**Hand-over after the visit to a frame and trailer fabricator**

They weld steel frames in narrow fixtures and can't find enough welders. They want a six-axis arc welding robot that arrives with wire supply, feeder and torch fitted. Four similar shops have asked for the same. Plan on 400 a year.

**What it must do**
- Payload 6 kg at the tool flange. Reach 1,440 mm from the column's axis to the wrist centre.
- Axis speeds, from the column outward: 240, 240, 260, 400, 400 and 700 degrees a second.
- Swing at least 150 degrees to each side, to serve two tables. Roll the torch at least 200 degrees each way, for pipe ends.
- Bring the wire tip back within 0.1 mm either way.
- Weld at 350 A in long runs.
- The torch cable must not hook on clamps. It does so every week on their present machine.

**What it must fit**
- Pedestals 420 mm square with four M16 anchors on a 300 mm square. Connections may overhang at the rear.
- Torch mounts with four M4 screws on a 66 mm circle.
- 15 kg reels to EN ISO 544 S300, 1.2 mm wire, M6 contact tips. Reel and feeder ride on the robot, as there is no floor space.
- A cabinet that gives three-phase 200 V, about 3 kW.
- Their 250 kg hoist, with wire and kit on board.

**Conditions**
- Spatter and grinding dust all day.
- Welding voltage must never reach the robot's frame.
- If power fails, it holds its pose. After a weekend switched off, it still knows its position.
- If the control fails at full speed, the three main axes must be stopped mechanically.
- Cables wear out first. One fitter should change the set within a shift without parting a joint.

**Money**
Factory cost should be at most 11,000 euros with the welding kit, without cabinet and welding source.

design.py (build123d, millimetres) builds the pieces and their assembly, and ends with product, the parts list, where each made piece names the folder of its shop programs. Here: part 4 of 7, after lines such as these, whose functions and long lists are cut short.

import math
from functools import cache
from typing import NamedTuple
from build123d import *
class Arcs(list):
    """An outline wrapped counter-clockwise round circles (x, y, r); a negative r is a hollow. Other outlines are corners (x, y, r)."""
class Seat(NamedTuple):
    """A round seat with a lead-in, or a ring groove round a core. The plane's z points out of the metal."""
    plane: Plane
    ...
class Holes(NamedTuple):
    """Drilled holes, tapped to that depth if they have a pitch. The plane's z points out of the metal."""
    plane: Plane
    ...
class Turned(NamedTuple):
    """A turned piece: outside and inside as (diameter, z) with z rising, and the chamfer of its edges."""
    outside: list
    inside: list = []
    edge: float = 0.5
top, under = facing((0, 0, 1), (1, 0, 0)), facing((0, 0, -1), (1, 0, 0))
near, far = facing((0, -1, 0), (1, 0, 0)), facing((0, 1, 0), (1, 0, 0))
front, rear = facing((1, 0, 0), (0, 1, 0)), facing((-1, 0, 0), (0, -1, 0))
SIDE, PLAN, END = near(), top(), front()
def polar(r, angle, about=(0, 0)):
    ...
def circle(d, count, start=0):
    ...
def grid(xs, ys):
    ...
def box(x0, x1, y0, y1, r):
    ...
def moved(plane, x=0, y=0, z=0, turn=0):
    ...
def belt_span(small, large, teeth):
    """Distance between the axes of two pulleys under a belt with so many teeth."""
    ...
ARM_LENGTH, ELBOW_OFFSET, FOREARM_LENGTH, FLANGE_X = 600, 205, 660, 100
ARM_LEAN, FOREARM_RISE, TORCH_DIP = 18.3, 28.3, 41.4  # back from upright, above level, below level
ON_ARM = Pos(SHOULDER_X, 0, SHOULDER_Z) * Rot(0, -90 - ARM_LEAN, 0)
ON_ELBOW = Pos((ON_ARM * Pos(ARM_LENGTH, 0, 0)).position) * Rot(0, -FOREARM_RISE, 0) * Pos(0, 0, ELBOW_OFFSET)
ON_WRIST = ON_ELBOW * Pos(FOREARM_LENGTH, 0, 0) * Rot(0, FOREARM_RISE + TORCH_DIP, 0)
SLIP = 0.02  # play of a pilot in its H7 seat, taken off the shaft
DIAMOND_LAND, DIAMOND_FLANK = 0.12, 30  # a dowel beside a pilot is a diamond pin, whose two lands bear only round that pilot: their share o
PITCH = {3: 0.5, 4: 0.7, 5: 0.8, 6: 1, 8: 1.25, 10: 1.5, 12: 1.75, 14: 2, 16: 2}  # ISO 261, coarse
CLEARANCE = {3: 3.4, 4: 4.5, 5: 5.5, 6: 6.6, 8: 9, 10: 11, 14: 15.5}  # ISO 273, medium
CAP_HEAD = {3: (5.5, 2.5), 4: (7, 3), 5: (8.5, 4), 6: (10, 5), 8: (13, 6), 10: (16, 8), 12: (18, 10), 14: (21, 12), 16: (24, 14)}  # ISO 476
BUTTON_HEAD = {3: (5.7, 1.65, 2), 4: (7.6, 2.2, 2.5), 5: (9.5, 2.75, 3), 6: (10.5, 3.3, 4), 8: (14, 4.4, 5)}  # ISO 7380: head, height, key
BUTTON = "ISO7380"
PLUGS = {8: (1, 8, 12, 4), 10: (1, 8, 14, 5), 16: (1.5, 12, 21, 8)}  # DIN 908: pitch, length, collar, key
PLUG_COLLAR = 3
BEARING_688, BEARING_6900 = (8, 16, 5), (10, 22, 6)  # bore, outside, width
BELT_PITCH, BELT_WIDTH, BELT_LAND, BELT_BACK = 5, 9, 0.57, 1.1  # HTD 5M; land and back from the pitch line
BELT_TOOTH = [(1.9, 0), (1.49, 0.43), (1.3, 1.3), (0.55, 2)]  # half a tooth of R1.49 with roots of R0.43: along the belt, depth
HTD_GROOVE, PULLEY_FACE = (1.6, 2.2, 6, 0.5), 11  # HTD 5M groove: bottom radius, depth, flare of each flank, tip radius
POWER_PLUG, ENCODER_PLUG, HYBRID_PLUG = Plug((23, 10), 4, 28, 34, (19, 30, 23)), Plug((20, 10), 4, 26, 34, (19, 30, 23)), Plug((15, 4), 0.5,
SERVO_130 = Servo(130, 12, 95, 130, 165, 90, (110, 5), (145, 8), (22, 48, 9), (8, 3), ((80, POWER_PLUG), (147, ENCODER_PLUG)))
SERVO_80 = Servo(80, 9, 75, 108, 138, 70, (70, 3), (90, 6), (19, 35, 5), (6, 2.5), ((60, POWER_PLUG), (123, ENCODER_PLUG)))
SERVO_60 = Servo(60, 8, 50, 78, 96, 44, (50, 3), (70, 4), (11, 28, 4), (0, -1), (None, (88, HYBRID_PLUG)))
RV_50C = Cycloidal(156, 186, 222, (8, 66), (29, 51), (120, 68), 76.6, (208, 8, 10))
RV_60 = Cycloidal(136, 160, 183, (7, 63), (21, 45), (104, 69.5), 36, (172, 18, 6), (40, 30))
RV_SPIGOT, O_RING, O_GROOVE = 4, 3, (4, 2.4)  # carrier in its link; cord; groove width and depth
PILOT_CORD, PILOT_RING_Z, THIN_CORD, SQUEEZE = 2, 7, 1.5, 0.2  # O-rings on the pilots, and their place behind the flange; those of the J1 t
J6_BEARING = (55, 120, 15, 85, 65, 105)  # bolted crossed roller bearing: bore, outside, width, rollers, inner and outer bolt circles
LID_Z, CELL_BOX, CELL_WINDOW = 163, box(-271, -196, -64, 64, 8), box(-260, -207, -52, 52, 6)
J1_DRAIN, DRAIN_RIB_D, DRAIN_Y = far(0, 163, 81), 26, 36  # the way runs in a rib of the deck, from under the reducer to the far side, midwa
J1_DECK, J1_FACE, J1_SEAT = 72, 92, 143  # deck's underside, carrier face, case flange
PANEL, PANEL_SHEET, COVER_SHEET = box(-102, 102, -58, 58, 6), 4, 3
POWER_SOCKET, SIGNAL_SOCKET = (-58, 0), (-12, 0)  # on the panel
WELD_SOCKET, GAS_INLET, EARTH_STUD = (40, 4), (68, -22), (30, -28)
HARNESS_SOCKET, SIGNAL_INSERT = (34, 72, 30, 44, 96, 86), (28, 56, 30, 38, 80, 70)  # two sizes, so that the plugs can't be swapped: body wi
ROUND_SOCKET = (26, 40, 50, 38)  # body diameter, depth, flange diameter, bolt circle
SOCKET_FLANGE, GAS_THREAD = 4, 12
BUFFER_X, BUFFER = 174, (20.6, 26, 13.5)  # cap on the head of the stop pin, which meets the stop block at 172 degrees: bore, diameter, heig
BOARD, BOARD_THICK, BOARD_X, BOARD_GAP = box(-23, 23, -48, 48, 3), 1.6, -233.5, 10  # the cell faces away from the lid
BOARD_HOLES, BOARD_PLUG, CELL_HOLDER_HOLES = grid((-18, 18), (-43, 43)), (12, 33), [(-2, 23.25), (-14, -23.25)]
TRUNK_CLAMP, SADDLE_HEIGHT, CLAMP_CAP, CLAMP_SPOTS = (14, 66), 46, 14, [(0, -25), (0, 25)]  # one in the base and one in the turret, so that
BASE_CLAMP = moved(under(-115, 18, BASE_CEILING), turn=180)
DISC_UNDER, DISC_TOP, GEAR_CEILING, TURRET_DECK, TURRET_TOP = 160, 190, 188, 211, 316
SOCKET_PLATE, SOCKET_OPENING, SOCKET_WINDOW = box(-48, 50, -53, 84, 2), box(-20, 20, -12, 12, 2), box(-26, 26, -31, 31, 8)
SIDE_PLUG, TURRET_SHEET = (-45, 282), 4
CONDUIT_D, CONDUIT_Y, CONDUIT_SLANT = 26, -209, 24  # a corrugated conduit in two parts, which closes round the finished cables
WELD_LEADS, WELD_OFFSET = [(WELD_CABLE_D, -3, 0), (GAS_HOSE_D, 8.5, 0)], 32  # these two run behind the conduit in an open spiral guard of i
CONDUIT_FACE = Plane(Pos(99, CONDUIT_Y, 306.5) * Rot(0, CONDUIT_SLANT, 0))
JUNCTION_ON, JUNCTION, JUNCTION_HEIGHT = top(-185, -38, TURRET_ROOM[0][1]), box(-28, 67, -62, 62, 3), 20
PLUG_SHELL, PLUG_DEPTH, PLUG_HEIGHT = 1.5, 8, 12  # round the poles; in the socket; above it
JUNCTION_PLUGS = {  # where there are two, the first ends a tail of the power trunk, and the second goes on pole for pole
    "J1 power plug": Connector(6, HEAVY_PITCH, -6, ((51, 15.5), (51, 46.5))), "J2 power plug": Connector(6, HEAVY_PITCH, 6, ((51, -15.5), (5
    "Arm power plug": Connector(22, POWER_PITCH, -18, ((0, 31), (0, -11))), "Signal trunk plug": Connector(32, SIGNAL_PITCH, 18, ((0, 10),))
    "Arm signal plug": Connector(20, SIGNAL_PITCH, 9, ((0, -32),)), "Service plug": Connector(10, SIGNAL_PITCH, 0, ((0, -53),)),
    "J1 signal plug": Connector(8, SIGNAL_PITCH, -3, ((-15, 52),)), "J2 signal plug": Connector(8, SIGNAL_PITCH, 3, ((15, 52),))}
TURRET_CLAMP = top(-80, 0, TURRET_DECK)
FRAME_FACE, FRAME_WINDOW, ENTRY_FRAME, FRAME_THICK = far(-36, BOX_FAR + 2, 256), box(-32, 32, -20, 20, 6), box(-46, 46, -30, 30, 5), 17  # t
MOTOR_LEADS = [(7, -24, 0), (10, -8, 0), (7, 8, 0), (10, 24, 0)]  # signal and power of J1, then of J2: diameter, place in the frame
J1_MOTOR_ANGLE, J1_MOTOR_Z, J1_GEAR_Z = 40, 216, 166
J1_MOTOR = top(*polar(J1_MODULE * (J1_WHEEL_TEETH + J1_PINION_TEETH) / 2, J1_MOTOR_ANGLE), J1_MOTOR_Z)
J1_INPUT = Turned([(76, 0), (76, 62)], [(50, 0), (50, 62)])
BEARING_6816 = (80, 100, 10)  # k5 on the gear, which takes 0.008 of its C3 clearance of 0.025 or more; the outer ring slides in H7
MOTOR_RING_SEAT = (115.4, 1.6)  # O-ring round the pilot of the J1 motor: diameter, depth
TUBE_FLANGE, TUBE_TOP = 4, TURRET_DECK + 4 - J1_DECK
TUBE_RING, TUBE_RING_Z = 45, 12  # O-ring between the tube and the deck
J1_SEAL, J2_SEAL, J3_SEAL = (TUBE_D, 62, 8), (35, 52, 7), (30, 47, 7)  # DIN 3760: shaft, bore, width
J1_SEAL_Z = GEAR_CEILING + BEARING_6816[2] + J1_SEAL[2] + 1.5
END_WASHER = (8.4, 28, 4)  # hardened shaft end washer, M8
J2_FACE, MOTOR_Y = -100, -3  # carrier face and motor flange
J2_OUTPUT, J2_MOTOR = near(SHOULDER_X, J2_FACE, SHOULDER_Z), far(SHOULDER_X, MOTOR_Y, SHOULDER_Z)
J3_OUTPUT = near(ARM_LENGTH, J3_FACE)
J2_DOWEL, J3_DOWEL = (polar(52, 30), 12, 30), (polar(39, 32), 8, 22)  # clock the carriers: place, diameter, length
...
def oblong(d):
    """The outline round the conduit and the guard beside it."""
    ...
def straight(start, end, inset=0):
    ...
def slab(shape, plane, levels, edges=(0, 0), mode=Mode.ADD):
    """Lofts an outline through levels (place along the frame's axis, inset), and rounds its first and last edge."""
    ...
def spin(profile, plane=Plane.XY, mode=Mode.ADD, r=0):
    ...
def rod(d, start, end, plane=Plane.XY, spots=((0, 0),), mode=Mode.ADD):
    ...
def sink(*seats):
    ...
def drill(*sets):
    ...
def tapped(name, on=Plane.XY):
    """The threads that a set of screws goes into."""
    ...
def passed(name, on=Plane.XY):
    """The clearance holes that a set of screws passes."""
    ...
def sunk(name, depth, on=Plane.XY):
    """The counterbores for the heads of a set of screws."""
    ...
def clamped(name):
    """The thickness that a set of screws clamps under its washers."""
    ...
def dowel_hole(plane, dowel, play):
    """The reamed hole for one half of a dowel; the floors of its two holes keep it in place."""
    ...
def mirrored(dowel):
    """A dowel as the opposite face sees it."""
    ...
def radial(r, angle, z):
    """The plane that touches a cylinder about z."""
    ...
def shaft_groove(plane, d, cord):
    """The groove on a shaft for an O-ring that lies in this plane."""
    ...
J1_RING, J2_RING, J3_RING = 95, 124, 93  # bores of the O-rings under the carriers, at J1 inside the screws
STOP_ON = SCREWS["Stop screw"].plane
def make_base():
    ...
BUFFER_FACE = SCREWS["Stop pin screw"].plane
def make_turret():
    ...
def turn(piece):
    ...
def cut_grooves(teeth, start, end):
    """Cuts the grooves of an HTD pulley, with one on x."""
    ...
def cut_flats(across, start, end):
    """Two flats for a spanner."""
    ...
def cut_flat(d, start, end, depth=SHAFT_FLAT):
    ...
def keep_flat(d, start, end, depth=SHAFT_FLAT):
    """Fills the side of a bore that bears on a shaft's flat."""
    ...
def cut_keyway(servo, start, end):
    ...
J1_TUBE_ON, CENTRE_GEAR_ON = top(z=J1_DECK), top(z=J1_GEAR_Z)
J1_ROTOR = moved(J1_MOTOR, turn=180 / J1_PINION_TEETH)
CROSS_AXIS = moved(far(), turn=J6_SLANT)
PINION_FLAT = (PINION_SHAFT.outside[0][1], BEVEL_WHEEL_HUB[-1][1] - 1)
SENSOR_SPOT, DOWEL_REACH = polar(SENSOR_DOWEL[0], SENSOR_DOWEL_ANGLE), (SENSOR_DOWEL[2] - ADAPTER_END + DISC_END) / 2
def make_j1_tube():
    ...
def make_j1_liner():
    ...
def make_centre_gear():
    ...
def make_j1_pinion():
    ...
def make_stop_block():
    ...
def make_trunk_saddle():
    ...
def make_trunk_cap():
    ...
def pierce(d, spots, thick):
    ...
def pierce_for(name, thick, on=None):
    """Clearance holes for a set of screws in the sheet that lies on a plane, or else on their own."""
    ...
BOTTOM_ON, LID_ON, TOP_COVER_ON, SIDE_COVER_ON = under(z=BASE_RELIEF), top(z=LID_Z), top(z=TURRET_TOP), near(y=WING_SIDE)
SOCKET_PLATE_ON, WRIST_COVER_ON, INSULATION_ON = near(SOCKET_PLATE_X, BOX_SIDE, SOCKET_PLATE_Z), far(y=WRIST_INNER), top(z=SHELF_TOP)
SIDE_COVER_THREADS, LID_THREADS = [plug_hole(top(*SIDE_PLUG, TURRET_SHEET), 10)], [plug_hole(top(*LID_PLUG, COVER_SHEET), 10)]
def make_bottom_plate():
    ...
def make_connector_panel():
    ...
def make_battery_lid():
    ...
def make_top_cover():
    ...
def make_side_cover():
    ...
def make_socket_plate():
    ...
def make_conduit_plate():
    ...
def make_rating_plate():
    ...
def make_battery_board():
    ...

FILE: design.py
# ---------------------------------------------------------------- Bent and formed pieces

def fold(start, end, first, second, r, thick):
    """A square bend about the line from start to end, between two panels whose outer faces look along first and second."""
    axis = Vector(first).cross(Vector(second))
    plane = Plane(start, x_dir=first, z_dir=axis)
    revolve(plane.location * outline(box(r, r + thick, 0, (Vector(end) - Vector(start)).dot(axis), 0), Plane.XZ), Axis(start, axis), 90)


def strip(points, thick, r):
    """The section of a bent sheet: the points run along one face, and the metal lies to their right."""
    ways = [math.degrees(math.atan2(b[1] - a[1], b[0] - a[0])) for a, b in zip(points, points[1:])]
    one, other = [], []
    for point, before, after in zip(points, [ways[0], *ways], [*ways, ways[-1]]):
        bend = (after - before + 180) % 360 - 180
        one.append((*point, r + thick * (bend < 0) if bend else 0))
        other.append((*polar(thick / math.cos(math.radians(bend / 2)), before + bend / 2 - 90, point), r + thick * (bend > 0) if bend else 0))
    return [*other, *one[::-1]]


BRACKET_THREADS = [tapped("Insulation screw")]
FEEDER_BACK, FEEDER_FACE = rear(FEEDER_REAR), front(FEEDER_FRONT)
HINGE_AXIS = (HINGE_Y, FEEDER_TOP + HINGE[3] / 2)
DISH_HOLES = [Holes(under(), [(0, 0), *((x, -y) for x, y in SPOOL_HOLES)], CLEARANCE[5], DISH_WALL + 0.5), Holes(radial(165, WIRE_EXIT[2], WIRE_EXIT[1]), [(0, 0)], WIRE_EXIT[0], 14)]


def make_spool_bracket():
    t, r, (foot_from, foot_to, foot_edge) = BRACKET_SHEET, BRACKET_R, SPOOL_FOOT
    foot_z, lip_z = TURRET_TOP, SPOOL_TOP
    with BuildPart() as part:
        extrude(outline(SPOOL_ARM, near(y=SPOOL_Y)), t, dir=(0, -1, 0))
        fold((foot_from, SPOOL_Y - t - r, foot_z + t + r), (foot_to, SPOOL_Y - t - r, foot_z + t + r), (0, 1, 0), (0, 0, -1), r, t)
        extrude(outline([(foot_from, foot_edge, 8), (foot_to, foot_edge, 8), (foot_to, SPOOL_Y - t - r, 0), (foot_from, SPOOL_Y - t - r, 0)], top(z=foot_z)), t, dir=(0, 0, 1))
        fold((SPOOL_LIP[0][0], SPOOL_Y + r, lip_z), (SPOOL_LIP[1][0], SPOOL_Y + r, lip_z), (0, -1, 0), (0, 0, 1), r, t)
        extrude(outline(SPOOL_LIP, top(z=lip_z + r)), t, dir=(0, 0, 1))
        rod(HOSE_EYE[1], 0, t, top(z=lip_z + r), [HOSE_EYE[0]], Mode.SUBTRACT)
        with BuildSketch(near(SPOOL_X, SPOOL_Y, SPOOL_Z)):
            with BuildLine(mode=Mode.PRIVATE) as arc:
                CenterArc((0, 0), SPOOL_SLOT[0], SPOOL_SLOT[1], SPOOL_SLOT[2] - SPOOL_SLOT[1])
            SlotArc(arc.edge(), SPOOL_SLOT[3])
        extrude(amount=t, mode=Mode.SUBTRACT)
        drill(passed("Hub screw"), passed("Spool bracket screw"))
    return part.part


def make_feeder_bracket():
    t, r, (shelf_from, shelf_to, shelf_edge), (foot, step, low_edge, high_edge) = BRACKET_SHEET, BRACKET_R, SHELF, STAY
    y, bend_x, bend_z = GUSSET_Y - r, STAY_X - t - r, SHELF_Z - r
    with BuildPart() as part:
        extrude(outline(GUSSET, near(y=GUSSET_Y)), t, dir=(0, 1, 0))
        fold((GUSSET[0][0], y, bend_z), (GUSSET[-1][0], y, bend_z), (0, 1, 0), (0, 0, 1), r, t)
        extrude(outline([(shelf_from, shelf_edge, 6), (shelf_to, shelf_edge, 6), (shelf_to, y - t, 6), (GUSSET[-1][0], y - t, 0), (GUSSET[-1][0], y, 0), (GUSSET[0][0], y, 0),
                         (GUSSET[0][0], y - t, 0), (shelf_from, y - t, 6)], top(z=SHELF_Z)), t, dir=(0, 0, 1))
        fold((bend_x, y, GUSSET[2][1]), (bend_x, y, GUSSET[3][1]), (0, 1, 0), (1, 0, 0), r, t)
        extrude(outline([(low_edge, foot, 6), (y - t, foot, 6), (y - t, GUSSET[2][1], 0), (y, GUSSET[2][1], 0), (y, GUSSET[3][1], 0), (high_edge, GUSSET[3][1], 6),
                         (high_edge, step, 6), (low_edge, step, 6)], front(STAY_X - t)), t, dir=(1, 0, 0))
        drill(passed("Shelf screw"), passed("Stay screw"), *BRACKET_THREADS)
    return part.part


def make_feeder_box():
    t, r, seam = FEEDER_SHEET, FEEDER_R, 0.2
    x0, x1, z0, z1, y = FEEDER_REAR + t + r, FEEDER_FRONT - t - r, FEEDER_FLOOR + t + r, FEEDER_TOP - t - r, FEEDER_FAR - t - r
    edge, low, high = FEEDER_NEAR + t + seam, FEEDER_FLOOR + t + seam, FEEDER_TOP - t - seam
    end_wall = sharp([(y, z0), (y, z1), (y - t, z1), (y - t, high), (edge + FEEDER_BEVEL, high), (edge, high - FEEDER_BEVEL), (edge, low), (y - t, low), (y - t, z0)])
    with BuildPart() as part:
        extrude(outline(box(x0, x1, z0, z1, 0), near(y=FEEDER_FAR)), t, dir=(0, -1, 0))
        for x, way in ((x0, -1), (x1, 1)):
            fold((x, y, z0), (x, y, z1), (0, 1, 0), (way, 0, 0), r, t)
            extrude(outline(end_wall, front(x + way * r)), t, dir=(way, 0, 0))
        for z, way, lip in ((z0, -1, edge), (z1, 1, HINGE_Y + 0.5)):
            fold((x0, y, z), (x1, y, z), (0, 1, 0), (0, 0, way), r, t)
            extrude(outline(sharp([(x0, y), (x0, y - t), (FEEDER_REAR, y - t), (FEEDER_REAR, lip), (FEEDER_FRONT, lip), (FEEDER_FRONT, y - t), (x1, y - t), (x1, y)]), top(z=z + way * r)), t, dir=(0, 0, way))
        rod(10.2, -t, 0, FEEDER_BACK, mode=Mode.SUBTRACT)
        for d, spots in ((16.2, [(0, 0), CONTROL_SOCKET]), (GAS_THREAD + 0.2, [GAS_VALVE]), (25, [FEEDER_ENTRY])):
            rod(d, -t, 0, FEEDER_FACE, spots, Mode.SUBTRACT)
        drill(Holes(under(z=FEEDER_FLOOR), [(x, -y) for x, y in FEET], CLEARANCE[6], t + 0.5), passed("Drive screw"), passed("Catch screw"))
    return part.part


@cache
def make_corner_angle():
    leg, length = CORNER_ANGLE
    with BuildPart() as part:
        extrude(outline(strip([(leg, 0), (0, 0), (0, leg)], FEEDER_SHEET, FEEDER_R)), length / 2, both=True)
    return part.part


def make_feeder_door():
    t, (length, width, height) = FEEDER_SHEET, LOUVRE
    skin = [(FEEDER_NEAR, FEEDER_FLOOR), (FEEDER_NEAR, FEEDER_TOP - FEEDER_BEVEL), (FEEDER_NEAR + FEEDER_BEVEL, FEEDER_TOP), (HINGE_Y - 0.5, FEEDER_TOP)]
    with BuildPart() as part:
        extrude(outline(strip(skin, t, FEEDER_R), front(FEEDER_REAR)), FEEDER_FRONT - FEEDER_REAR, dir=(1, 0, 0))
        for x, z in LOUVRES:
            for sunk_by, mode in ((0, Mode.ADD), (t, Mode.SUBTRACT)):
                on = near(x, FEEDER_NEAR + sunk_by, z)
                foot = [on.from_local_coords((side * length / 2, up * width / 2, 0)) for side, up in ((-1, -1), (1, -1), (1, 1), (-1, 1))]
                ridge = [on.from_local_coords((side * (length / 2 - height), -width / 2, height)) for side in (-1, 1)]
                hood = [foot, [foot[0], foot[1], ridge[1], ridge[0]], [foot[1], foot[2], ridge[1]], [foot[2], foot[3], ridge[0], ridge[1]], [foot[3], foot[0], ridge[0]]]
                add(Solid(Shell([Face(Wire.make_polygon(corners)) for corners in hood])), mode=mode)
    return part.part

@cache
def make_spool_cover():
    with BuildPart() as part:
        revolve(outline(strip([(d / 2, z) for d, z in DISH], DISH_WALL, DISH_R), Plane.XZ), Axis.Z)
        drill(*DISH_HOLES)
    return part.part


# ---------------------------------------------------------------- Standard parts

def hexagon(across, start, end, mode=Mode.ADD):
    extrude(outline(sharp(circle(across / math.cos(math.radians(30)), 6)), Plane.XY.offset(start)), end - start, mode=mode)


@cache
def make_screw(head, size, length):
    tip = 0.6 * min(PITCH[size], 1)
    if head == BUTTON:
        d, height, key = BUTTON_HEAD[size]
        crown = [(d, 0.15 * height), (0.9 * d, 0.4 * height), (0.68 * d, 0.78 * height), (0.46 * d, height)]
    else:
        (d, key), height = CAP_HEAD[size], size
        crown = [(d, 0.9 * height), (0.9 * d, height)]
    with BuildPart() as part:
        spin([(0, -length), (size - 2 * tip, -length), (size, tip - length), (size, 0), (d, 0), *crown, (0, height)])
        hexagon(key, 0.45 * height, height, Mode.SUBTRACT)
    return part.part


def screw_of(name):
    return make_screw(SCREWS[name].head, SCREWS[name].size, SCREWS[name].length)


def heads(name, on=Location()):
    return [on * SCREWS[name].plane.location * Pos(*spot, SCREWS[name].grip) for spot in SCREWS[name].spots]


def under_heads(name, on=Location()):
    return [place * Pos(0, 0, -SCREWS[name].washer[2]) for place in heads(name, on)]


@cache
def make_set_screw(size, length):
    with BuildPart() as part:
        spin([(0, -length), (size - 1, -length), (size, 0.5 - length), (size, 0), (0, 0)])
        hexagon(size / 2, -0.4 * length, 0, Mode.SUBTRACT)
    return part.part


@cache
def make_nut(size, across, height):
    with BuildPart() as part:
        hexagon(across, 0, height)
        spin([(size, 0), (across, 0), (1.2 * across, 0.2 * height), (1.2 * across, 0.8 * height), (across, height), (size, height)], mode=Mode.INTERSECT)
    return part.part


@cache
def make_ring(bore, d, width):
    """A washer, a sleeve or a dowel."""
    with BuildPart() as part:
        spin([(bore, 0), (d, 0), (d, width), (bore, width)])
    return part.part


@cache
def make_ball_ring(bearing, outer):
    """A ring of a deep groove ball bearing; the balls are simplified to a vee."""
    bore, d, width = bearing
    ball, side = (d - bore) / 8, d if outer else bore
    race = bore + 2.6 * ball + 0.1 * outer
    with BuildPart() as part:
        spin([(side, 0), (race, 0), (race, width / 2 - ball), (race + 2 * ball, width / 2), (race, width / 2 + ball), (race, width), (side, width)])
    return part.part


def make_dowel(d, length, head=None):
    """A diamond pin: a round shank, a grinding undercut, and a head (its upper half, unless given) that is relieved toward x."""
    head, land = head or length / 2, DIAMOND_LAND * d / 2
    crest = math.sqrt((d / 2) ** 2 - land ** 2)
    waist = land + crest * math.tan(math.radians(DIAMOND_FLANK))
    with BuildPart() as part:
        turn(Turned([(d, 0), (d, length)], edge=d / 10))
        with BuildSketch(top(z=length)):
            with PolarLocations(0, 2):
                Polygon((land, crest), (waist, 0), (land, -crest), (d, -crest), (d, crest), align=None)
        extrude(amount=-head, mode=Mode.SUBTRACT)
        sink(Seat(under(z=length - head), d + 1, d / 10, core=0.9 * d))
    return part.part


@cache
def make_screw_plug(size):
    _, length, collar, key = PLUGS[size]
    with BuildPart() as part:
        spin([(0, -length), (size, -length), (size, 0), (collar, 0), (collar, PLUG_COLLAR - 0.5), (collar - 1, PLUG_COLLAR), (0, PLUG_COLLAR)])
        hexagon(key, -1, PLUG_COLLAR, Mode.SUBTRACT)
    return part.part


def make_o_ring(bore, cord=O_RING):
    with BuildPart() as part:
        Torus((bore + cord) / 2, cord / 2)
    return part.part


def on_pilot(unit):
    return Pos(0, 0, -unit.flange[1] - PILOT_RING_Z)


def make_shaft_seal(size):
    shaft, bore, width = size
    wall = (bore - shaft) / 2
    with BuildPart() as part:
        spin([(shaft + 0.3 * wall, 0), (bore, 0), (bore, width), (bore - 0.5 * wall, width), (bore - 0.5 * wall, 0.25 * width), (shaft + 0.8 * wall, 0.25 * width),
              (shaft + 0.8 * wall, 0.9 * width), (shaft + 0.3 * wall, 0.9 * width), (shaft, 0.72 * width), (shaft + 0.3 * wall, 0.45 * width)])
    return part.part


def make_circlip():
    with BuildPart() as part:
        spin([(CIRCLIP[0] - 4, 0), (CIRCLIP[1], 0), (CIRCLIP[1], CIRCLIP[2]), (CIRCLIP[0] - 4, CIRCLIP[2])])
        extrude(outline(box(0, CIRCLIP[0], -2.5, 2.5, 0)), CIRCLIP[2], mode=Mode.SUBTRACT)
    return part.part


def make_wave_spring():
    (bore, d, strip_thick, _), steps = WAVE_SPRING, 36
    rise = SPRING_ROOM + 0.2 - strip_thick
    with BuildPart() as part:
        loft([Rot(0, 0, angle) * Pos(0, 0, rise * (1 - math.cos(math.radians(3 * angle))) / 2 - 0.1) * outline(box(bore / 2, d / 2, 0, strip_thick, 0), Plane.XZ)
              for angle in (360 * k / steps for k in range(1, steps))])
    return part.part


@cache
def make_crush_buffer():
    d, length, stud, stud_length = CRUSH_BUFFER
    with BuildPart() as part:
        spin([(0, -stud_length), (stud - 2, -stud_length), (stud, 1 - stud_length), (stud, 0), (d, 0), (d, length - 1), (d - 2, length),
              (CRUSH_VENT, length), (CRUSH_VENT, length - CRUSH_HEAD), (d - 4.4, length - CRUSH_HEAD), (d - 4.4, 5), (0, 5)])
        cut_flats(d - 2, 0, 4)
    return part.part


def make_entry_frame():
    """Its two bars and its four slit inserts are simplified to one piece."""
    with BuildPart() as part:
        slab(ENTRY_FRAME, PLAN, straight(0, FRAME_THICK), (0, 1))
        for d, *spot in MOTOR_LEADS:
            pierce(d, [tuple(spot)], FRAME_THICK)
        pierce_for("Frame screw", FRAME_THICK)
    return part.part


def make_twin_grommet(steps):
    with BuildPart() as part:
        for (d, start), (_, end) in zip(steps[::2], steps[1::2]):
            extrude(outline(oblong(d), top(z=start)), end - start, dir=(0, 0, 1))
        rod(CONDUIT_D, steps[0][1], steps[-1][1], spots=[(0, 0), (0, WELD_OFFSET)], mode=Mode.SUBTRACT)
    return part.part


@cache
def make_standoff():
    with BuildPart() as part:
        hexagon(5.5, 0, BOARD_GAP)
        rod(3, 0, BOARD_GAP, mode=Mode.SUBTRACT)
    return part.part


def make_turned(piece):
    with BuildPart() as part:
        turn(piece)
    return part.part


def make_grommet(piece, leads):
    """A rubber grommet with a hole (diameter, x, y) for each lead."""
    with BuildPart() as part:
        turn(piece._replace(inside=[]))
        for d, *spot in leads:
            rod(d, piece.outside[0][1], piece.outside[-1][1], spots=[tuple(spot)], mode=Mode.SUBTRACT)
    return part.part


# ---------------------------------------------------------------- Motors

def octagon(across):
    return [(*spot, across / 12) for spot in circle(across / math.cos(math.radians(22.5)), 8, 22.5)]


def socket_plane(servo, k):
    """Where the plug on the stator (0) or on the encoder (1) sits."""
    z, plug = servo.sockets[k]
    return far(0, (servo.square, servo.encoder_d)[k] / 2 + plug.lift, z)


def socket(servo, k):
    d, length = servo.sockets[k][1].thread
    rod(d, -10, length, socket_plane(servo, k))


def shaft_thread(servo):
    size = {22: 8, 19: 6}[servo.shaft[0]]
    return Holes(under(z=-servo.shaft[1]), [(0, 0)], size, 2 * size + 1, PITCH[size])


@cache
def make_stator(servo):
    half, (pilot, pilot_height), journal = servo.square / 2, servo.pilot, servo.shaft[0] + 6.1
    with BuildPart() as part:
        extrude(outline(box(-half, half, -half, half, half / 8)), servo.flange)
        slab(octagon(servo.square - 2), PLAN, straight(servo.flange, servo.stator), (0, 1.5))
        rod(pilot - SLIP, -pilot_height, 0)
        if servo.sockets[0]:
            socket(servo, 0)
        spin([(0, -pilot_height), (journal, -pilot_height), (journal, servo.flange + 4), (half + 1, servo.flange + 4), (half + 1, servo.stator - 6), (10.1, servo.stator - 6), (10.1, servo.stator), (0, servo.stator)],
             mode=Mode.SUBTRACT)
        pierce(CLEARANCE[servo.bolts[1]], circle(servo.bolts[0], 4, 45), servo.flange)
    return part.part


@cache
def make_rotor(servo):
    (d, length, shoulder), (key, height) = servo.shaft, servo.key
    with BuildPart() as part:
        spin([(0, -length), (d - 1, -length), (d - SLIP, 0.5 - length), (d - SLIP, -shoulder), (d + 6, -shoulder), (d + 6, servo.flange + 4.5), (servo.square / 2, servo.flange + 4.5),
              (servo.square / 2, servo.stator - 6.5), (10, servo.stator - 6.5), (10, servo.length - 8), (0, servo.length - 8)])
        if key:
            extrude(outline(box(-key / 2 + SLIP, key / 2 - SLIP, shoulder + 3, length - 3, key / 2 - 0.1), Plane((0, 0, 0), x_dir=(0, -1, 0), z_dir=(1, 0, 0))), d / 2 + height, dir=(1, 0, 0))
            drill(shaft_thread(servo))
        else:
            cut_flat(d, -length, -shoulder, -height)
    return part.part


@cache
def make_brake(servo):
    with BuildPart() as part:
        turn(Turned([(servo.square - 6, servo.stator), (servo.square - 6, servo.brake)], [(10.1, servo.stator), (10.1, servo.brake)], 1))
    return part.part


@cache
def make_encoder(servo):
    with BuildPart() as part:
        spin([(10.1, servo.brake), (servo.encoder_d, servo.brake), (servo.encoder_d, servo.length - 3), (servo.encoder_d - 6, servo.length), (0, servo.length), (0, servo.length - 7), (10.1, servo.length - 7)])
        socket(servo, 1)
    return part.part


@cache
def make_motor_plug(plug):
    """Its cable leaves along x."""
    (bore, depth), _, d, height, (barrel, length, level) = plug
    with BuildPart() as part:
        spin([(bore, 0), (d, 0), (d, depth + 3), (d - 4, depth + 4), (d - 4, height - 1), (d - 6, height), (0, height), (0, depth), (bore, depth)])
        spin([(0, 0), (barrel - 3, 0), (barrel - 3, 0.6 * length), (barrel, 0.6 * length + 1), (barrel, length - 2), (barrel - 3, length), (0, length)], front(z=level))
    return part.part


# ---------------------------------------------------------------- Reducers, pulleys, belts and bevel gears

J1_OUTPUT, J2_CARRIER, J5_ON_WRIST = under(z=J1_FACE), near(y=J2_FACE), far(y=J5_SEAT.origin.Y)
J1_INPUT_ON = J1_INPUT_TOP.offset(-J1_INPUT.outside[-1][1])
UNIT_THREADS = {"J1 carrier": [tapped("J1 carrier screw", J1_OUTPUT)], "J2 carrier": [tapped("J2 carrier screw", J2_CARRIER)], "J3 carrier": [tapped("J3 carrier screw", J3_OUTPUT)],
                "J1 input": [tapped("Centre gear screw", J1_INPUT_ON)], "J4 output": [tapped("J4 output screw", J4_SEAT)], "J4 input": [tapped("J4 pulley screw", J4_SEAT)],
                "J5 output": [tapped("J5 output screw", J5_ON_WRIST)], "J5 input": [tapped("J5 pulley screw", J5_SEAT)]}


def make_reducer_case(unit, holes):
    (start, end), (rim_start, rim_end), pilot = unit.case, unit.flange, unit.pilot_d - SLIP
    with BuildPart() as part:
        turn(Turned([(pilot, -end), (pilot, -rim_end), (unit.flange_d, -rim_end), (unit.flange_d, -rim_start), (pilot, -rim_start), (pilot, -start)],
                    [(unit.hub[0] + 0.1, -end), (unit.hub[0] + 0.1, 8 - end), (unit.carrier_d + 0.1, 8 - end), (unit.carrier_d + 0.1, -start)], 1))
        sink(shaft_groove(top(z=-rim_end - PILOT_RING_Z), unit.pilot_d, PILOT_CORD))
        drill(holes)
    return part.part


def make_reducer_carrier(unit, threads, dowel=None):
    (hub, depth), step = unit.hub, 8.1 - unit.case[1]
    with BuildPart() as part:
        turn(Turned([(hub, -depth), (hub, step), (unit.carrier_d - SLIP, step), (unit.carrier_d - SLIP, 0)], [(unit.bore, -depth), (unit.bore, 0)]))
        if unit.cranks:
            rod(unit.cranks[1], -12, 0, spots=circle(2 * unit.cranks[0], 2), mode=Mode.SUBTRACT)
        if dowel:
            drill(dowel_hole(PLAN, mirrored(dowel), SLIP))
        drill(*threads)
    return part.part


def make_j1_input():
    with BuildPart() as part:
        turn(J1_INPUT)
        drill(*UNIT_THREADS["J1 input"])
    return part.part


def make_input_gear(servo, seal, grip):
    """The input of a cycloidal reducer, keyed on the motor's shaft."""
    (d, length, shoulder), hole = servo.shaft, CLEARANCE[shaft_thread(servo).d]
    end = -length - grip
    with BuildPart() as part:
        turn(Turned([(seal[0] - 9, end), (seal[0] - 9, end + 18), (seal[0], end + 18), (seal[0], -shoulder)], [(hole, end), (hole, -length - 1), (d, -length - 1), (d, -shoulder)]))
        cut_keyway(servo, -length - 1, -shoulder)
    return part.part


def make_wave_case(unit, holes):
    body, (output, _), (_, shaft, _), (hub, _) = unit.body_d - SLIP, unit.output, unit.shaft, unit.input
    with BuildPart() as part:
        turn(Turned([(body, -unit.depth), (body, 0), (unit.flange_d, 0), (unit.flange_d, unit.flange), (output + 8, unit.flange), (output + 8, unit.case_top)],
                    [(hub + 0.4, -unit.depth), (hub + 0.4, 4.1 - unit.depth), (shaft + 0.1, 4.1 - unit.depth), (shaft + 0.1, 2), (output + 0.1, 2), (output + 0.1, unit.case_top)]))
        drill(holes)
    return part.part


def make_wave_output(unit, holes):
    (d, height), shaft = unit.output, unit.shaft[1]
    with BuildPart() as part:
        turn(Turned([(d - SLIP, 2.1), (d - SLIP, height)], [(shaft + 0.1, 2.1), (shaft + 0.1, height)], 0.2))
        drill(*holes)
    return part.part


def make_wave_input(unit, threads):
    (bore, d, height), (hub, depth) = unit.shaft, unit.input
    with BuildPart() as part:
        turn(Turned([(hub - SLIP, -depth), (hub - SLIP, 4 - unit.depth), (d, 4 - unit.depth), (d, height)], [(bore, -depth), (bore, height)], 0.2))
        drill(*threads)
    return part.part


PULLEY_HUB, PULLEY_SCREW = 20, front(SERVO_60.shaft[0] / 2 + SERVO_60.key[1] + 5, 0, -10)
PULLEY_THREAD = Holes(PULLEY_SCREW.offset(0.5), [(0, 0)], 4, 5.6, PITCH[4])


def make_motor_pulley(teeth):
    rim, (bore, _, shoulder) = teeth * BELT_PITCH / math.pi - 2 * BELT_LAND, SERVO_60.shaft
    start, end = -BELT_REACH - PULLEY_FACE / 2, -BELT_REACH + PULLEY_FACE / 2
    with BuildPart() as part:
        spin([(bore, start - 1), (rim + 3, start - 1), (rim + 3, start), (rim, start), (rim, end), (rim + 3, end), (rim + 3, end + 1), (PULLEY_HUB, end + 1), (PULLEY_HUB, -shoulder), (bore, -shoulder)])
        cut_grooves(teeth, start, end)
        keep_flat(bore, start - 1, -shoulder, -SERVO_60.key[1])
        rod(PULLEY_THREAD.d, -PULLEY_THREAD.depth, 0, PULLEY_THREAD.plane, mode=Mode.SUBTRACT)
    return part.part


def make_belt(teeth):
    """A toothed belt from the large pulley, at the origin, to the motor's on x."""
    small, large = (count * BELT_PITCH / (2 * math.pi) for count in teeth[:2])
    span, length = belt_span(*teeth), teeth[2] * BELT_PITCH
    leave = math.acos((large - small) / span)
    wrap, run = large * (math.pi - leave), span * math.sin(leave)

    def spot(along, depth):
        side, along = math.copysign(1, along), abs(along)
        if along <= wrap:
            x, y = polar(large - depth, 180 - math.degrees(along / large))
        elif along <= wrap + run:
            x, y = polar(along - wrap, math.degrees(leave) - 90, polar(large - depth, math.degrees(leave)))
        else:
            x, y = polar(small - depth, math.degrees((length / 2 - along) / small), (span, 0))
        return x, side * y

    tooth = [(-along, depth) for along, depth in BELT_TOOTH] + BELT_TOOTH[::-1]
    inside = [spot((k * BELT_PITCH + along + length / 2) % length - length / 2, BELT_LAND + depth) for k in range(teeth[2]) for along, depth in tooth]
    with BuildPart() as part:
        extrude(outline(Arcs([(0, 0, large), (span, 0, small)]), inset=-BELT_BACK), BELT_WIDTH / 2, both=True)
        extrude(Face(Wire.make_polygon(inside)), BELT_WIDTH / 2, both=True, mode=Mode.SUBTRACT)
    return part.part


def bevel_teeth(teeth, mate, start):
    """The root cone and teeth of a straight bevel gear of module 1, with its apex at the origin."""
    cone, slope = math.hypot(teeth, mate) / 2, math.atan2(teeth, mate)
    inner = 1 - BEVEL_FACE / cone

    def at(height):
        return teeth / 2 + height * math.cos(slope), mate / 2 - height * math.sin(slope)

    (r, z), flanks = at(-1.25), [(-1.4, 0.9), (-0.5, 0.84), (0.2, 0.62), (0.95, 0.26)]
    spin([(0, inner * z), (2 * inner * r, inner * z), (2 * r, z), (2 * at(-3)[0], at(-3)[1]), (0, at(-3)[1])])
    heel = [Vector(at(height)[0], side * half, at(height)[1]) for side in (-1, 1) for height, half in flanks[::-side]]
    tooth = Solid.make_loft([Wire.make_polygon([point * size for point in heel]) for size in (0.995, inner + 0.005)], ruled=True)
    add([Rot(0, 0, start + 360 * k / teeth) * tooth for k in range(teeth)])


BEVEL_SCREW = front(BEARING_6900[0] / 2 - SHAFT_FLAT + 6, 0, BEVEL_SCREW_X)
BEVEL_THREAD = Holes(BEVEL_SCREW.offset(1), [(0, 0)], 4, 7.5, PITCH[4])
BEVEL_END = CROSS_ENDS[0] + clamped("Bevel screw")


def make_bevel_pinion():
    (hub, hub_end), (neck, _), (_, end) = BEVEL_PINION_HUB
    with BuildPart() as part:
        bevel_teeth(*BEVEL_TEETH, J6_SLANT - FOREARM_RISE - TORCH_DIP)
        spin([(0, PINION_Y - BEVEL_END), (11, PINION_Y - BEVEL_END), (11, 20), (hub, 20), (hub, hub_end), (neck, hub_end), (neck, end), (0, end)])
        rod(CROSS_SEAT + SLIP, 0, end, mode=Mode.SUBTRACT)
        keep_flat(BEARING_688[0], PINION_Y - BEVEL_END, hub_end)
        rod(10.5, 0, PINION_Y - BEVEL_END, mode=Mode.SUBTRACT)
    return part.part


def make_bevel_wheel():
    (hub, start), (_, end) = BEVEL_WHEEL_HUB
    with BuildPart() as part:
        bevel_teeth(*BEVEL_TEETH[::-1], 180 / BEVEL_TEETH[1])
        rod(hub, start - 2, end)
        rod(PINION_SEAT + SLIP, 0, end, mode=Mode.SUBTRACT)
        keep_flat(BEARING_6900[0], start - 2, PINION_FLAT[1] - 0.2)
        sink(Seat(top(z=end), PINION_SEAT + SLIP, 1, 0.6))
        rod(BEVEL_THREAD.d, -BEVEL_THREAD.depth, 0, BEVEL_THREAD.plane, mode=Mode.SUBTRACT)
    return part.part


def make_j6_bearing(outer):
    """A ring of the crossed roller bearing; the rollers are simplified to a vee."""
    bore, d, width, rollers, inner_circle, outer_circle = J6_BEARING
    race = rollers + (0.1 if outer else -0.1)
    with BuildPart() as part:
        spin([(d if outer else bore, 0), (race, 0), (race, width / 2 - 3), (race + 6, width / 2), (race, width / 2 + 3), (race, width), (d if outer else bore, width)])
        pierce(*((CLEARANCE[5], circle(outer_circle, 8, 22.5)) if outer else (5, circle(inner_circle, 8))), width)
    return part.part


# ---------------------------------------------------------------- Sockets and the bought parts of the welding kit

def make_harness_socket(size):
    width, height, depth, flange_width, flange_height, spacing = size
    with BuildPart() as part:
        extrude(outline(box(-flange_width / 2, flange_width / 2, -flange_height / 2, flange_height / 2, 5)), SOCKET_FLANGE)
        extrude(outline(box(-width / 2, width / 2, -height / 2, height / 2, 3)), -depth)
        extrude(outline(box(-width / 2, width / 2, -height / 2, height / 2, 3), top(z=SOCKET_FLANGE), 2), -16, mode=Mode.SUBTRACT)
        rod(2, -12, -2, spots=grid(range(-9, 10, 6), range(-21, 22, 6)))
        pierce(CLEARANCE[4], [(0, -spacing / 2), (0, spacing / 2)], SOCKET_FLANGE)
    return part.part


def make_welding_socket():
    d, depth, flange, bolts = ROUND_SOCKET
    with BuildPart() as part:
        spin([(0, -depth), (d, -depth), (d, 0), (flange, 0), (flange, SOCKET_FLANGE), (13, SOCKET_FLANGE), (13, -24), (0, -24)])
        pierce(CLEARANCE[4], circle(bolts, 2), SOCKET_FLANGE)
    return part.part


def make_gas_inlet():
    with BuildPart() as part:
        hexagon(17, 0, 6)
        spin([(0, -26), (8, -26), (8, -8), (GAS_THREAD, -8), (GAS_THREAD, 0), (0, 0)])
        rod(5, -26, 6, mode=Mode.SUBTRACT)
    return part.part


def make_service_socket():
    with BuildPart() as part:
        extrude(outline(box(-23, 23, -27, 27, 5)), -16)
        extrude(outline(SOCKET_OPENING), TURRET_SHEET - 1, both=True, mode=Mode.SUBTRACT)
        rod(3, -8, 0, spots=SCREWS["Insert screw"].spots, mode=Mode.SUBTRACT)
    return part.part


def keyed(plug, inset=0):
    """The outline of a junction block's plug, with its notch."""
    x, y = (poles * plug.pitch / 2 + PLUG_SHELL - inset for poles in (plug.poles / 2, 2))
    return sharp([(-x, -y), (x, -y), (x, y), (plug.key + 1 + inset, y), (plug.key + 1 + inset, y - 1), (plug.key - 1 - inset, y - 1), (plug.key - 1 - inset, y), (-x, y)])


def block_sockets(plugs, face):
    for plug in plugs.values():
        for spot in plug.spots:
            extrude(outline(keyed(plug), moved(face, *spot)), PLUG_DEPTH, dir=-face.z_dir, mode=Mode.SUBTRACT)


@cache
def make_block_plug(name):
    plug = (JUNCTION_PLUGS | ELBOW_PLUGS)[name]
    with BuildPart() as part:
        extrude(outline(keyed(plug)), PLUG_HEIGHT, dir=(0, 0, 1))
        extrude(outline(keyed(plug, 0.05)), PLUG_DEPTH, dir=(0, 0, -1))
    return part.part


def make_elbow_block():
    foot = SCREWS["Elbow block screw"].grip
    with BuildPart() as part:
        extrude(outline(ELBOW_BLOCK), ELBOW_BLOCK_HEIGHT)
        extrude(outline(ELBOW_BLOCK_FOOT), foot)
        block_sockets(ELBOW_PLUGS, ELBOW_BLOCK_FACE)
        pierce_for("Elbow block screw", foot)
    return part.part


def make_junction_block():
    foot, end = SCREWS["Junction screw"].grip, JUNCTION[-1][1] + 14
    with BuildPart() as part:
        extrude(outline(JUNCTION), JUNCTION_HEIGHT)
        extrude(outline(box(-8, 8, -end, end, 5)), foot)
        block_sockets(JUNCTION_PLUGS, top(z=JUNCTION_HEIGHT))
        pierce_for("Junction screw", foot)
    return part.part


@cache
def make_buffer(size):
    """A cap that is stretched over the knurled head of a stop pin."""
    bore, d, height = size
    with BuildPart() as part:
        spin([(bore, 0), (d, 0), (d, height), (d - 4, height + 2), (bore - 4, height + 2), (bore - 4, height + 0.6), (bore, height)])
    return part.part


def make_shock_sensor():
    with BuildPart() as part:
        turn(SHOCK_SENSOR)
        rod(SENSOR_KEY[1], SENSOR_NOSE, SENSOR_NOSE + 3, spots=[(SENSOR_KEY[0], 0)])
        drill(sunk("Sensor screw", 26, END), passed("Sensor screw", END), Holes(under(z=ADAPTER_END), [(SENSOR_SPOT[0], -SENSOR_SPOT[1])], SENSOR_DOWEL[1] + SLIP, DOWEL_REACH + 1))
    return part.part


def make_cable_connector():
    with BuildPart() as part:
        turn(CABLE_CONNECTOR)
        cut_flats(*CONNECTOR_FLATS)
    return part.part


def make_torch_plug():
    with BuildPart() as part:
        turn(TORCH_PLUG)
        cut_flats(*PLUG_FLATS)
    return part.part


@cache
def make_insulator_foot():
    d, height, thread, stud = FOOT_SIZE
    with BuildPart() as part:
        spin([(0, -stud), (thread, -stud), (thread, 0), (d, 0), (d, height), (thread, height), (thread, height + stud), (0, height + stud)])
    return part.part


ROLL_Z, DRIVE_Y = -(ROLL_D + WIRE_D) / 2, 12


def make_wire_drive():
    """Plate, gear motor, wire guides, pressure arm, and the nose that takes the torch socket and so the feed's thrust; the plane's z is the robot's y."""
    end, nose, (socket_d, socket_z) = FEEDER_FAR - FEEDER_SHEET, FEEDER_FRONT - FEEDER_SHEET - DRIVE_X, TORCH_SOCKET.outside[0]
    with BuildPart() as part:
        extrude(outline(DRIVE_PLATE, top(z=DRIVE_Y)), 10)
        extrude(outline(box(-32, 32, -32, 32, 8), top(z=DRIVE_Y + 10)), end - DRIVE_Y - 10)
        for x in (-44, 44):
            extrude(outline(box(x - 18, x + 18, -8, 8, 2), top(z=DRIVE_Y)), -DRIVE_Y - 8)
        extrude(outline([(-52, -40, 5), (46, -40, 5), (46, -28, 5), (10, -10, 8), (-10, -10, 8), (-52, -28, 5)], top(z=DRIVE_Y)), -5)
        rod(ROLL_D, -ROLL_WIDTH / 2, DRIVE_Y - 5, spots=[(0, ROLL_Z)])
        extrude(outline(box(56, nose, -13, 13, 2), top(z=DRIVE_Y + 10)), -DRIVE_Y - 23)
        rod(socket_d, nose + socket_z, nose, END, mode=Mode.SUBTRACT)
        rod(3, -70, nose, END, mode=Mode.SUBTRACT)
        rod(10.1, 0, 60, spots=[(0, -ROLL_Z)], mode=Mode.SUBTRACT)
        rod(6, end - 14, end, spots=DRIVE_FEET, mode=Mode.SUBTRACT)
    return part.part


def make_feed_roll():
    half = ROLL_WIDTH / 2
    with BuildPart() as part:
        spin([(0, -half), (ROLL_D, -half), (ROLL_D, -0.6), (ROLL_D - 1, 0), (ROLL_D, 0.6), (ROLL_D, half), (16, half), (16, DRIVE_Y - 0.1), (10, DRIVE_Y - 0.1), (10, 59), (0, 59)])
        extrude(outline(box(-8, 8, -2, 2, 1), top(z=-half)), -6)
    return part.part


def make_torch_socket():
    spot, d, start, end = TERMINAL
    with BuildPart() as part:
        turn(TORCH_SOCKET)
        extrude(outline(box(11, spot[0], -6, 9, 0), top(z=start)), 12)
        rod(d, start, end, spots=[spot])
        spin([(0, 12), (5, 12), (5, 22), (11, 22), (11, 27), (0, 27)], far(z=10))
    return part.part


def make_gas_valve():
    with BuildPart() as part:
        extrude(outline(box(-13, 13, -8, 34, 3), top(z=-FEEDER_SHEET)), -30)
        spin([(0, -FEEDER_SHEET), (GAS_THREAD, -FEEDER_SHEET), (GAS_THREAD, 26), (0, 26)])
    return part.part


@cache
def make_hinge_leaf(way):
    """The leaf on the box (1) or on the door (-1), with the pin along z."""
    length, width, thick, knuckle = HINGE
    spans = [(-length / 2, -length / 4), (length / 4, length / 2)] if way > 0 else [(0.2 - length / 4, length / 4 - 0.2)]
    with BuildPart() as part:
        extrude(outline(box(way * (knuckle / 2 + 0.5), way * width, -knuckle / 2, thick - knuckle / 2, 0)), length / 2, both=True)
        for start, end in spans:
            extrude(outline(box(way * 0.6, way * knuckle, -knuckle / 2, thick - knuckle / 2, 0), top(z=start)), end - start, dir=(0, 0, 1))
            rod(knuckle - 0.2, start, end)
        rod(4 if way > 0 else 4.1, -length / 2, length / 2, mode=Mode.ADD if way > 0 else Mode.SUBTRACT)
    return part.part


def make_door_catch():
    with BuildPart() as part:
        Box(*CATCH, align=(Align.CENTER, Align.CENTER, Align.MAX))
        rod(3, -9, 0, spots=SCREWS["Catch screw"].spots, mode=Mode.SUBTRACT)
    return part.part


SPINDLE_END, HUB_THREAD = 2 * DISH[-1][1] - DISH_WALL, (48, 3)


def make_spool_spindle():
    with BuildPart() as part:
        spin([(0, DISH_WALL), (96, DISH_WALL), (96, REEL[4] - 4.1), (20, REEL[4] - 4.1), (20, SPINDLE_END), (0, SPINDLE_END)])
        rod(5, DISH_WALL, DISH_WALL + 8.5, spots=[(0, 0), *SPOOL_HOLES], mode=Mode.SUBTRACT)
        rod(5, SPINDLE_END - 14, SPINDLE_END, mode=Mode.SUBTRACT)
    return part.part


def make_spool_hub():
    _, width, bore, pin, start = REEL
    with BuildPart() as part:
        spin([(20.1, start - 4), (110, start - 4), (110, start), (bore - 0.5, start), (bore - 0.5, start + width - 5), (HUB_THREAD[0], start + width - 5), (HUB_THREAD[0], SPINDLE_END - 1), (20.1, SPINDLE_END - 1)])
        rod(10, start, start + 12, spots=[(pin, 0)])
    return part.part


def make_wire_reel():
    d, width, bore, pin, start = REEL
    with BuildPart() as part:
        spin([(bore, start), (d, start), (d, start + 4), (d - 25, start + 4), (d - 25, start + width - 4), (d, start + width - 4), (d, start + width), (bore, start + width)])
        rod(11, start, start + 14, spots=[(pin, 0)], mode=Mode.SUBTRACT)
    return part.part


# ---------------------------------------------------------------- Places

def at(plane, on=Location()):
    return on * plane.location


def outboard(spot, z):
    """A place beside the z axis, whose x points away from it."""
    return Pos(*spot, z) * Rot(0, 0, math.degrees(math.atan2(spot[1], spot[0])))


def astride(plane, dowel, on):
    """The place of a dowel that stands half on each side of a plane."""
    return at(plane, on) * outboard(dowel[0], -dowel[2] / 2)


def plug_places(name):
    """The places of a plug on its junction block."""
    face = at(JUNCTION_ON.offset(JUNCTION_HEIGHT)) if name in JUNCTION_PLUGS else at(ELBOW_BLOCK_FACE, at(ELBOW_BLOCK_ON, ON_ELBOW))
    return [face * Pos(*spot) for spot in (JUNCTION_PLUGS | ELBOW_PLUGS)[name].spots]


def plugged(name):
    return [place * make_block_plug(name) for place in plug_places(name)]


J2_SOCKETS, J3_SOCKETS = moved(J2_MOTOR, turn=180), moved(J3_MOTOR, turn=-90)
ON_J1_SERVO, ON_J2_SERVO, ON_J3_SERVO = at(J1_MOTOR), at(J2_SOCKETS), at(J3_SOCKETS, ON_ELBOW)

ON_J4_SERVO, ON_J5_SERVO, ON_J6_SERVO = (at(plane, ON_ELBOW) for plane in (J4_MOTOR, J5_MOTOR, J6_MOTOR))
ON_J4_ENCODER, ON_J5_ENCODER, ON_J6_ENCODER = ON_J4_SERVO * Rot(0, 0, 90), ON_J5_SERVO * Rot(0, 0, 180), ON_J6_SERVO * Rot(0, 0, 180)
POWER_PLACES, ENCODER_PLACES = ([motor * at(socket_plane(servo, k)) * Rot(0, 0, outlets[k]) for motor, servo, outlets in
                                 ((ON_J1_SERVO, SERVO_130, (180, 135)), (ON_J2_SERVO, SERVO_130, (-90, -90)), (ON_J3_SERVO, SERVO_80, (0, 0)))] for k in (0, 1))
HYBRID_PLACES = [motor * at(socket_plane(SERVO_60, 1)) * Rot(0, 0, outlet) for motor, outlet in ((ON_J4_ENCODER, 35), (ON_J5_ENCODER, 0), (ON_J6_ENCODER, 0))]
ANGLE_PLACES = [at(moved(near(x, y, z), turn=90 * k), ON_ELBOW) * Pos(FEEDER_SHEET, FEEDER_SHEET) for k, (x, y, z) in
                enumerate(((FEEDER_REAR, ANGLE_YS[0], FEEDER_FLOOR), (FEEDER_FRONT, ANGLE_YS[0], FEEDER_FLOOR), (FEEDER_FRONT, ANGLE_YS[1], FEEDER_TOP), (FEEDER_REAR, ANGLE_YS[1], FEEDER_TOP)))]
ON_PANEL, ON_FEEDER_FACE, ON_SPOOL = at(PANEL_FACE.offset(PANEL_SHEET)), at(FEEDER_FACE, ON_ELBOW), at(SPOOL)
ON_J5 = ON_ELBOW * Pos(FOREARM_LENGTH, 0, 0)
ON_CROSS, ON_PINION, ON_FLANGE, ON_TIP = at(CROSS_AXIS, ON_J5), at(front(0, PINION_Y), ON_WRIST), at(END, ON_WRIST), at(NECK_END, ON_WRIST)
ON_DRIVE, BOOT_ON = at(far(DRIVE_X), ON_ELBOW), J4_OUTPUT.offset(J4_TUBE.outside[-1][1])
J4_BELT, J5_BELT = rear(J4_MOTOR.origin.X + BELT_REACH), moved(far(FOREARM_LENGTH, J5_MOTOR_Y - BELT_REACH), turn=180 + J5_SLANT)
J6_BELT = moved(far(FOREARM_LENGTH, FOREARM_JOINT - BELT_REACH), turn=180 + J6_SLANT)
HINGE_PLACES = [at(front(x, *HINGE_AXIS), ON_ELBOW) for x in HINGE_XS]
NUT_3, NUT_6, NUT_10, NUT_12, NUT_16 = (3, 5.5, 2.4), (6, 10, 5.2), (10, 16, 5), (12, 18, 6), (16, 24, 8)  # thread, across flats, height

if __name__ == "__main__":
    assembly = Compound(children=[
        Location() * make_base(),  # Base-1
        at(BOTTOM_ON) * make_bottom_plate(),  # Bottom plate-1
        at(PANEL_FACE) * make_connector_panel(),  # Connector panel-1
        ON_PANEL * Pos(*POWER_SOCKET) * make_harness_socket(HARNESS_SOCKET),  # Harness socket-1
        ON_PANEL * Pos(*SIGNAL_SOCKET) * make_harness_socket(SIGNAL_INSERT),  # Signal socket-1
        ON_PANEL * Pos(*WELD_SOCKET) * make_welding_socket(),  # Welding socket-1
        ON_PANEL * Pos(*GAS_INLET) * make_gas_inlet(),  # Gas inlet-1
        at(PANEL_FACE) * Pos(*EARTH_STUD, -NUT_6[2]) * make_nut(*NUT_6),  # Earth nut-1
        at(LID_ON) * make_battery_lid(),  # Battery lid-1
        at(LID_THREADS[0].plane, at(LID_ON)) * make_screw_plug(10),  # Lid plug-1
        *[Pos(BOARD_X + x, y, LID_Z - BOARD_GAP) * make_standoff() for x, y in BOARD_HOLES],  # Standoff
        at(under(BOARD_X, 0, LID_Z - BOARD_GAP)) * make_battery_board(),  # Battery board-1
        at(STOP_ON) * make_stop_block(),  # Stop block-1
        at(J1_DRAIN) * make_screw_plug(16),  # J1 drain plug-1
        at(J1_TUBE_ON) * make_j1_tube(),  # J1 guard tube-1
        at(J1_TUBE_ON.offset(TUBE_RING_Z)) * make_o_ring(TUBE_RING, THIN_CORD),  # Tube ring-1
        *[at(plane) * make_j1_liner() for plane in (under(z=J1_DECK - TUBE_FLANGE), J1_TUBE_ON.offset(TUBE_TOP))],  # J1 liner
        *[at(plane) * make_trunk_saddle() for plane in (BASE_CLAMP, TURRET_CLAMP)],  # Trunk saddle
        *[at(plane.offset(SADDLE_HEIGHT)) * make_trunk_cap() for plane in (BASE_CLAMP, TURRET_CLAMP)],  # Trunk cap
        Pos(0, 0, J1_FACE - O_GROOVE[1] / 2) * make_o_ring(J1_RING),  # J1 O-ring-1
        at(J1_OUTPUT) * make_reducer_carrier(RV_50C, UNIT_THREADS["J1 carrier"]),  # J1 carrier-1
        at(J1_OUTPUT) * make_reducer_case(RV_50C, passed("J1 case screw", J1_OUTPUT)),  # J1 case-1
        at(J1_OUTPUT) * on_pilot(RV_50C) * make_o_ring(RV_50C.pilot_d - 2 * PILOT_CORD, PILOT_CORD),  # J1 pilot ring-1
        at(J1_INPUT_ON) * make_j1_input(),  # J1 input-1
        at(CENTRE_GEAR_ON) * make_centre_gear(),  # Centre gear-1
        Location() * make_turret(),  # Turret-1
        at(under(z=J1_SEAL_Z)) * make_shaft_seal(J1_SEAL),  # J1 seal-1
        Pos(0, 0, GEAR_CEILING) * make_ball_ring(BEARING_6816, False),  # Centre inner ring-1
        Pos(0, 0, GEAR_CEILING) * make_ball_ring(BEARING_6816, True),  # Centre outer ring-1
        at(BUFFER_FACE) * make_buffer(BUFFER),  # Buffer-1
        at(J1_MOTOR.offset(-MOTOR_RING_SEAT[1] / 2)) * make_o_ring(SERVO_130.pilot[0], PILOT_CORD),  # J1 motor ring-1
        ON_J1_SERVO * make_stator(SERVO_130),  # J1 stator-1
        ON_J1_SERVO * make_brake(SERVO_130),  # J1 brake-1
        ON_J1_SERVO * make_encoder(SERVO_130),  # J1 encoder-1
        at(J1_ROTOR) * make_rotor(SERVO_130),  # J1 rotor-1
        at(J1_ROTOR.offset(J1_GEAR_Z - J1_MOTOR_Z)) * make_j1_pinion(),  # J1 pinion-1
        at(J1_ROTOR.offset(J1_GEAR_Z - J1_MOTOR_Z - END_WASHER[2])) * make_ring(*END_WASHER),  # End washer-1
        at(J2_OUTPUT) * make_reducer_case(RV_60, passed("J2 case screw", J2_OUTPUT)),  # J2 case-1
        at(J2_OUTPUT) * on_pilot(RV_60) * make_o_ring(RV_60.pilot_d - 2 * PILOT_CORD, PILOT_CORD),  # J2 pilot ring-1
        at(J2_CARRIER, ON_ARM) * make_reducer_carrier(RV_60, UNIT_THREADS["J2 carrier"], J2_DOWEL),  # J2 carrier-1
        ON_J2_SERVO * make_input_gear(SERVO_130, J2_SEAL, clamped("J2 input screw")),  # J2 input-1
        ON_J2_SERVO * Pos(0, 0, -6) * Rot(180, 0, 0) * make_shaft_seal(J2_SEAL),  # J2 seal-1
        ON_J2_SERVO * make_stator(SERVO_130),  # J2 stator-1
        ON_J2_SERVO * make_brake(SERVO_130),  # J2 brake-1
        ON_J2_SERVO * make_encoder(SERVO_130),  # J2 encoder-1
        ON_J2_SERVO * make_rotor(SERVO_130),  # J2 rotor-1
        *[place * make_motor_plug(POWER_PLUG) for place in POWER_PLACES[:2]],  # Turret motor plug
        *[place * make_motor_plug(ENCODER_PLUG) for place in ENCODER_PLACES],  # Encoder plug
        at(FRAME_FACE) * make_entry_frame(),  # Entry frame-1
        at(JUNCTION_ON) * make_junction_block(),  # Junction block-1
        *plugged("J1 power plug"),  # J1 power plug
        *plugged("J2 power plug"),  # J2 power plug
        *plugged("Arm power plug"),  # Arm power plug
        *plugged("Signal trunk plug"),  # Signal trunk plug
        *plugged("Arm signal plug"),  # Arm signal plug
        *plugged("Service plug"),  # Service plug
        *plugged("J1 signal plug"),  # J1 signal plug
        *plugged("J2 signal plug"),  # J2 signal plug
        at(TOP_COVER_ON) * make_top_cover(),  # Top cover-1
        at(SIDE_COVER_ON) * make_side_cover(),  # Side cover-1
        at(SIDE_COVER_ON.offset(TURRET_SHEET)) * make_rating_plate(),  # Rating plate-1
        at(SOCKET_PLATE_ON) * make_socket_plate(),  # Socket plate-1
        at(SOCKET_PLATE_ON) * make_service_socket(),  # Service socket-1
        at(CONDUIT_FACE) * make_conduit_plate(),  # Conduit plate-1
        at(CONDUIT_FACE.offset(TURRET_SHEET)) * make_twin_grommet(PLATE_GROMMET),  # Plate grommet-1
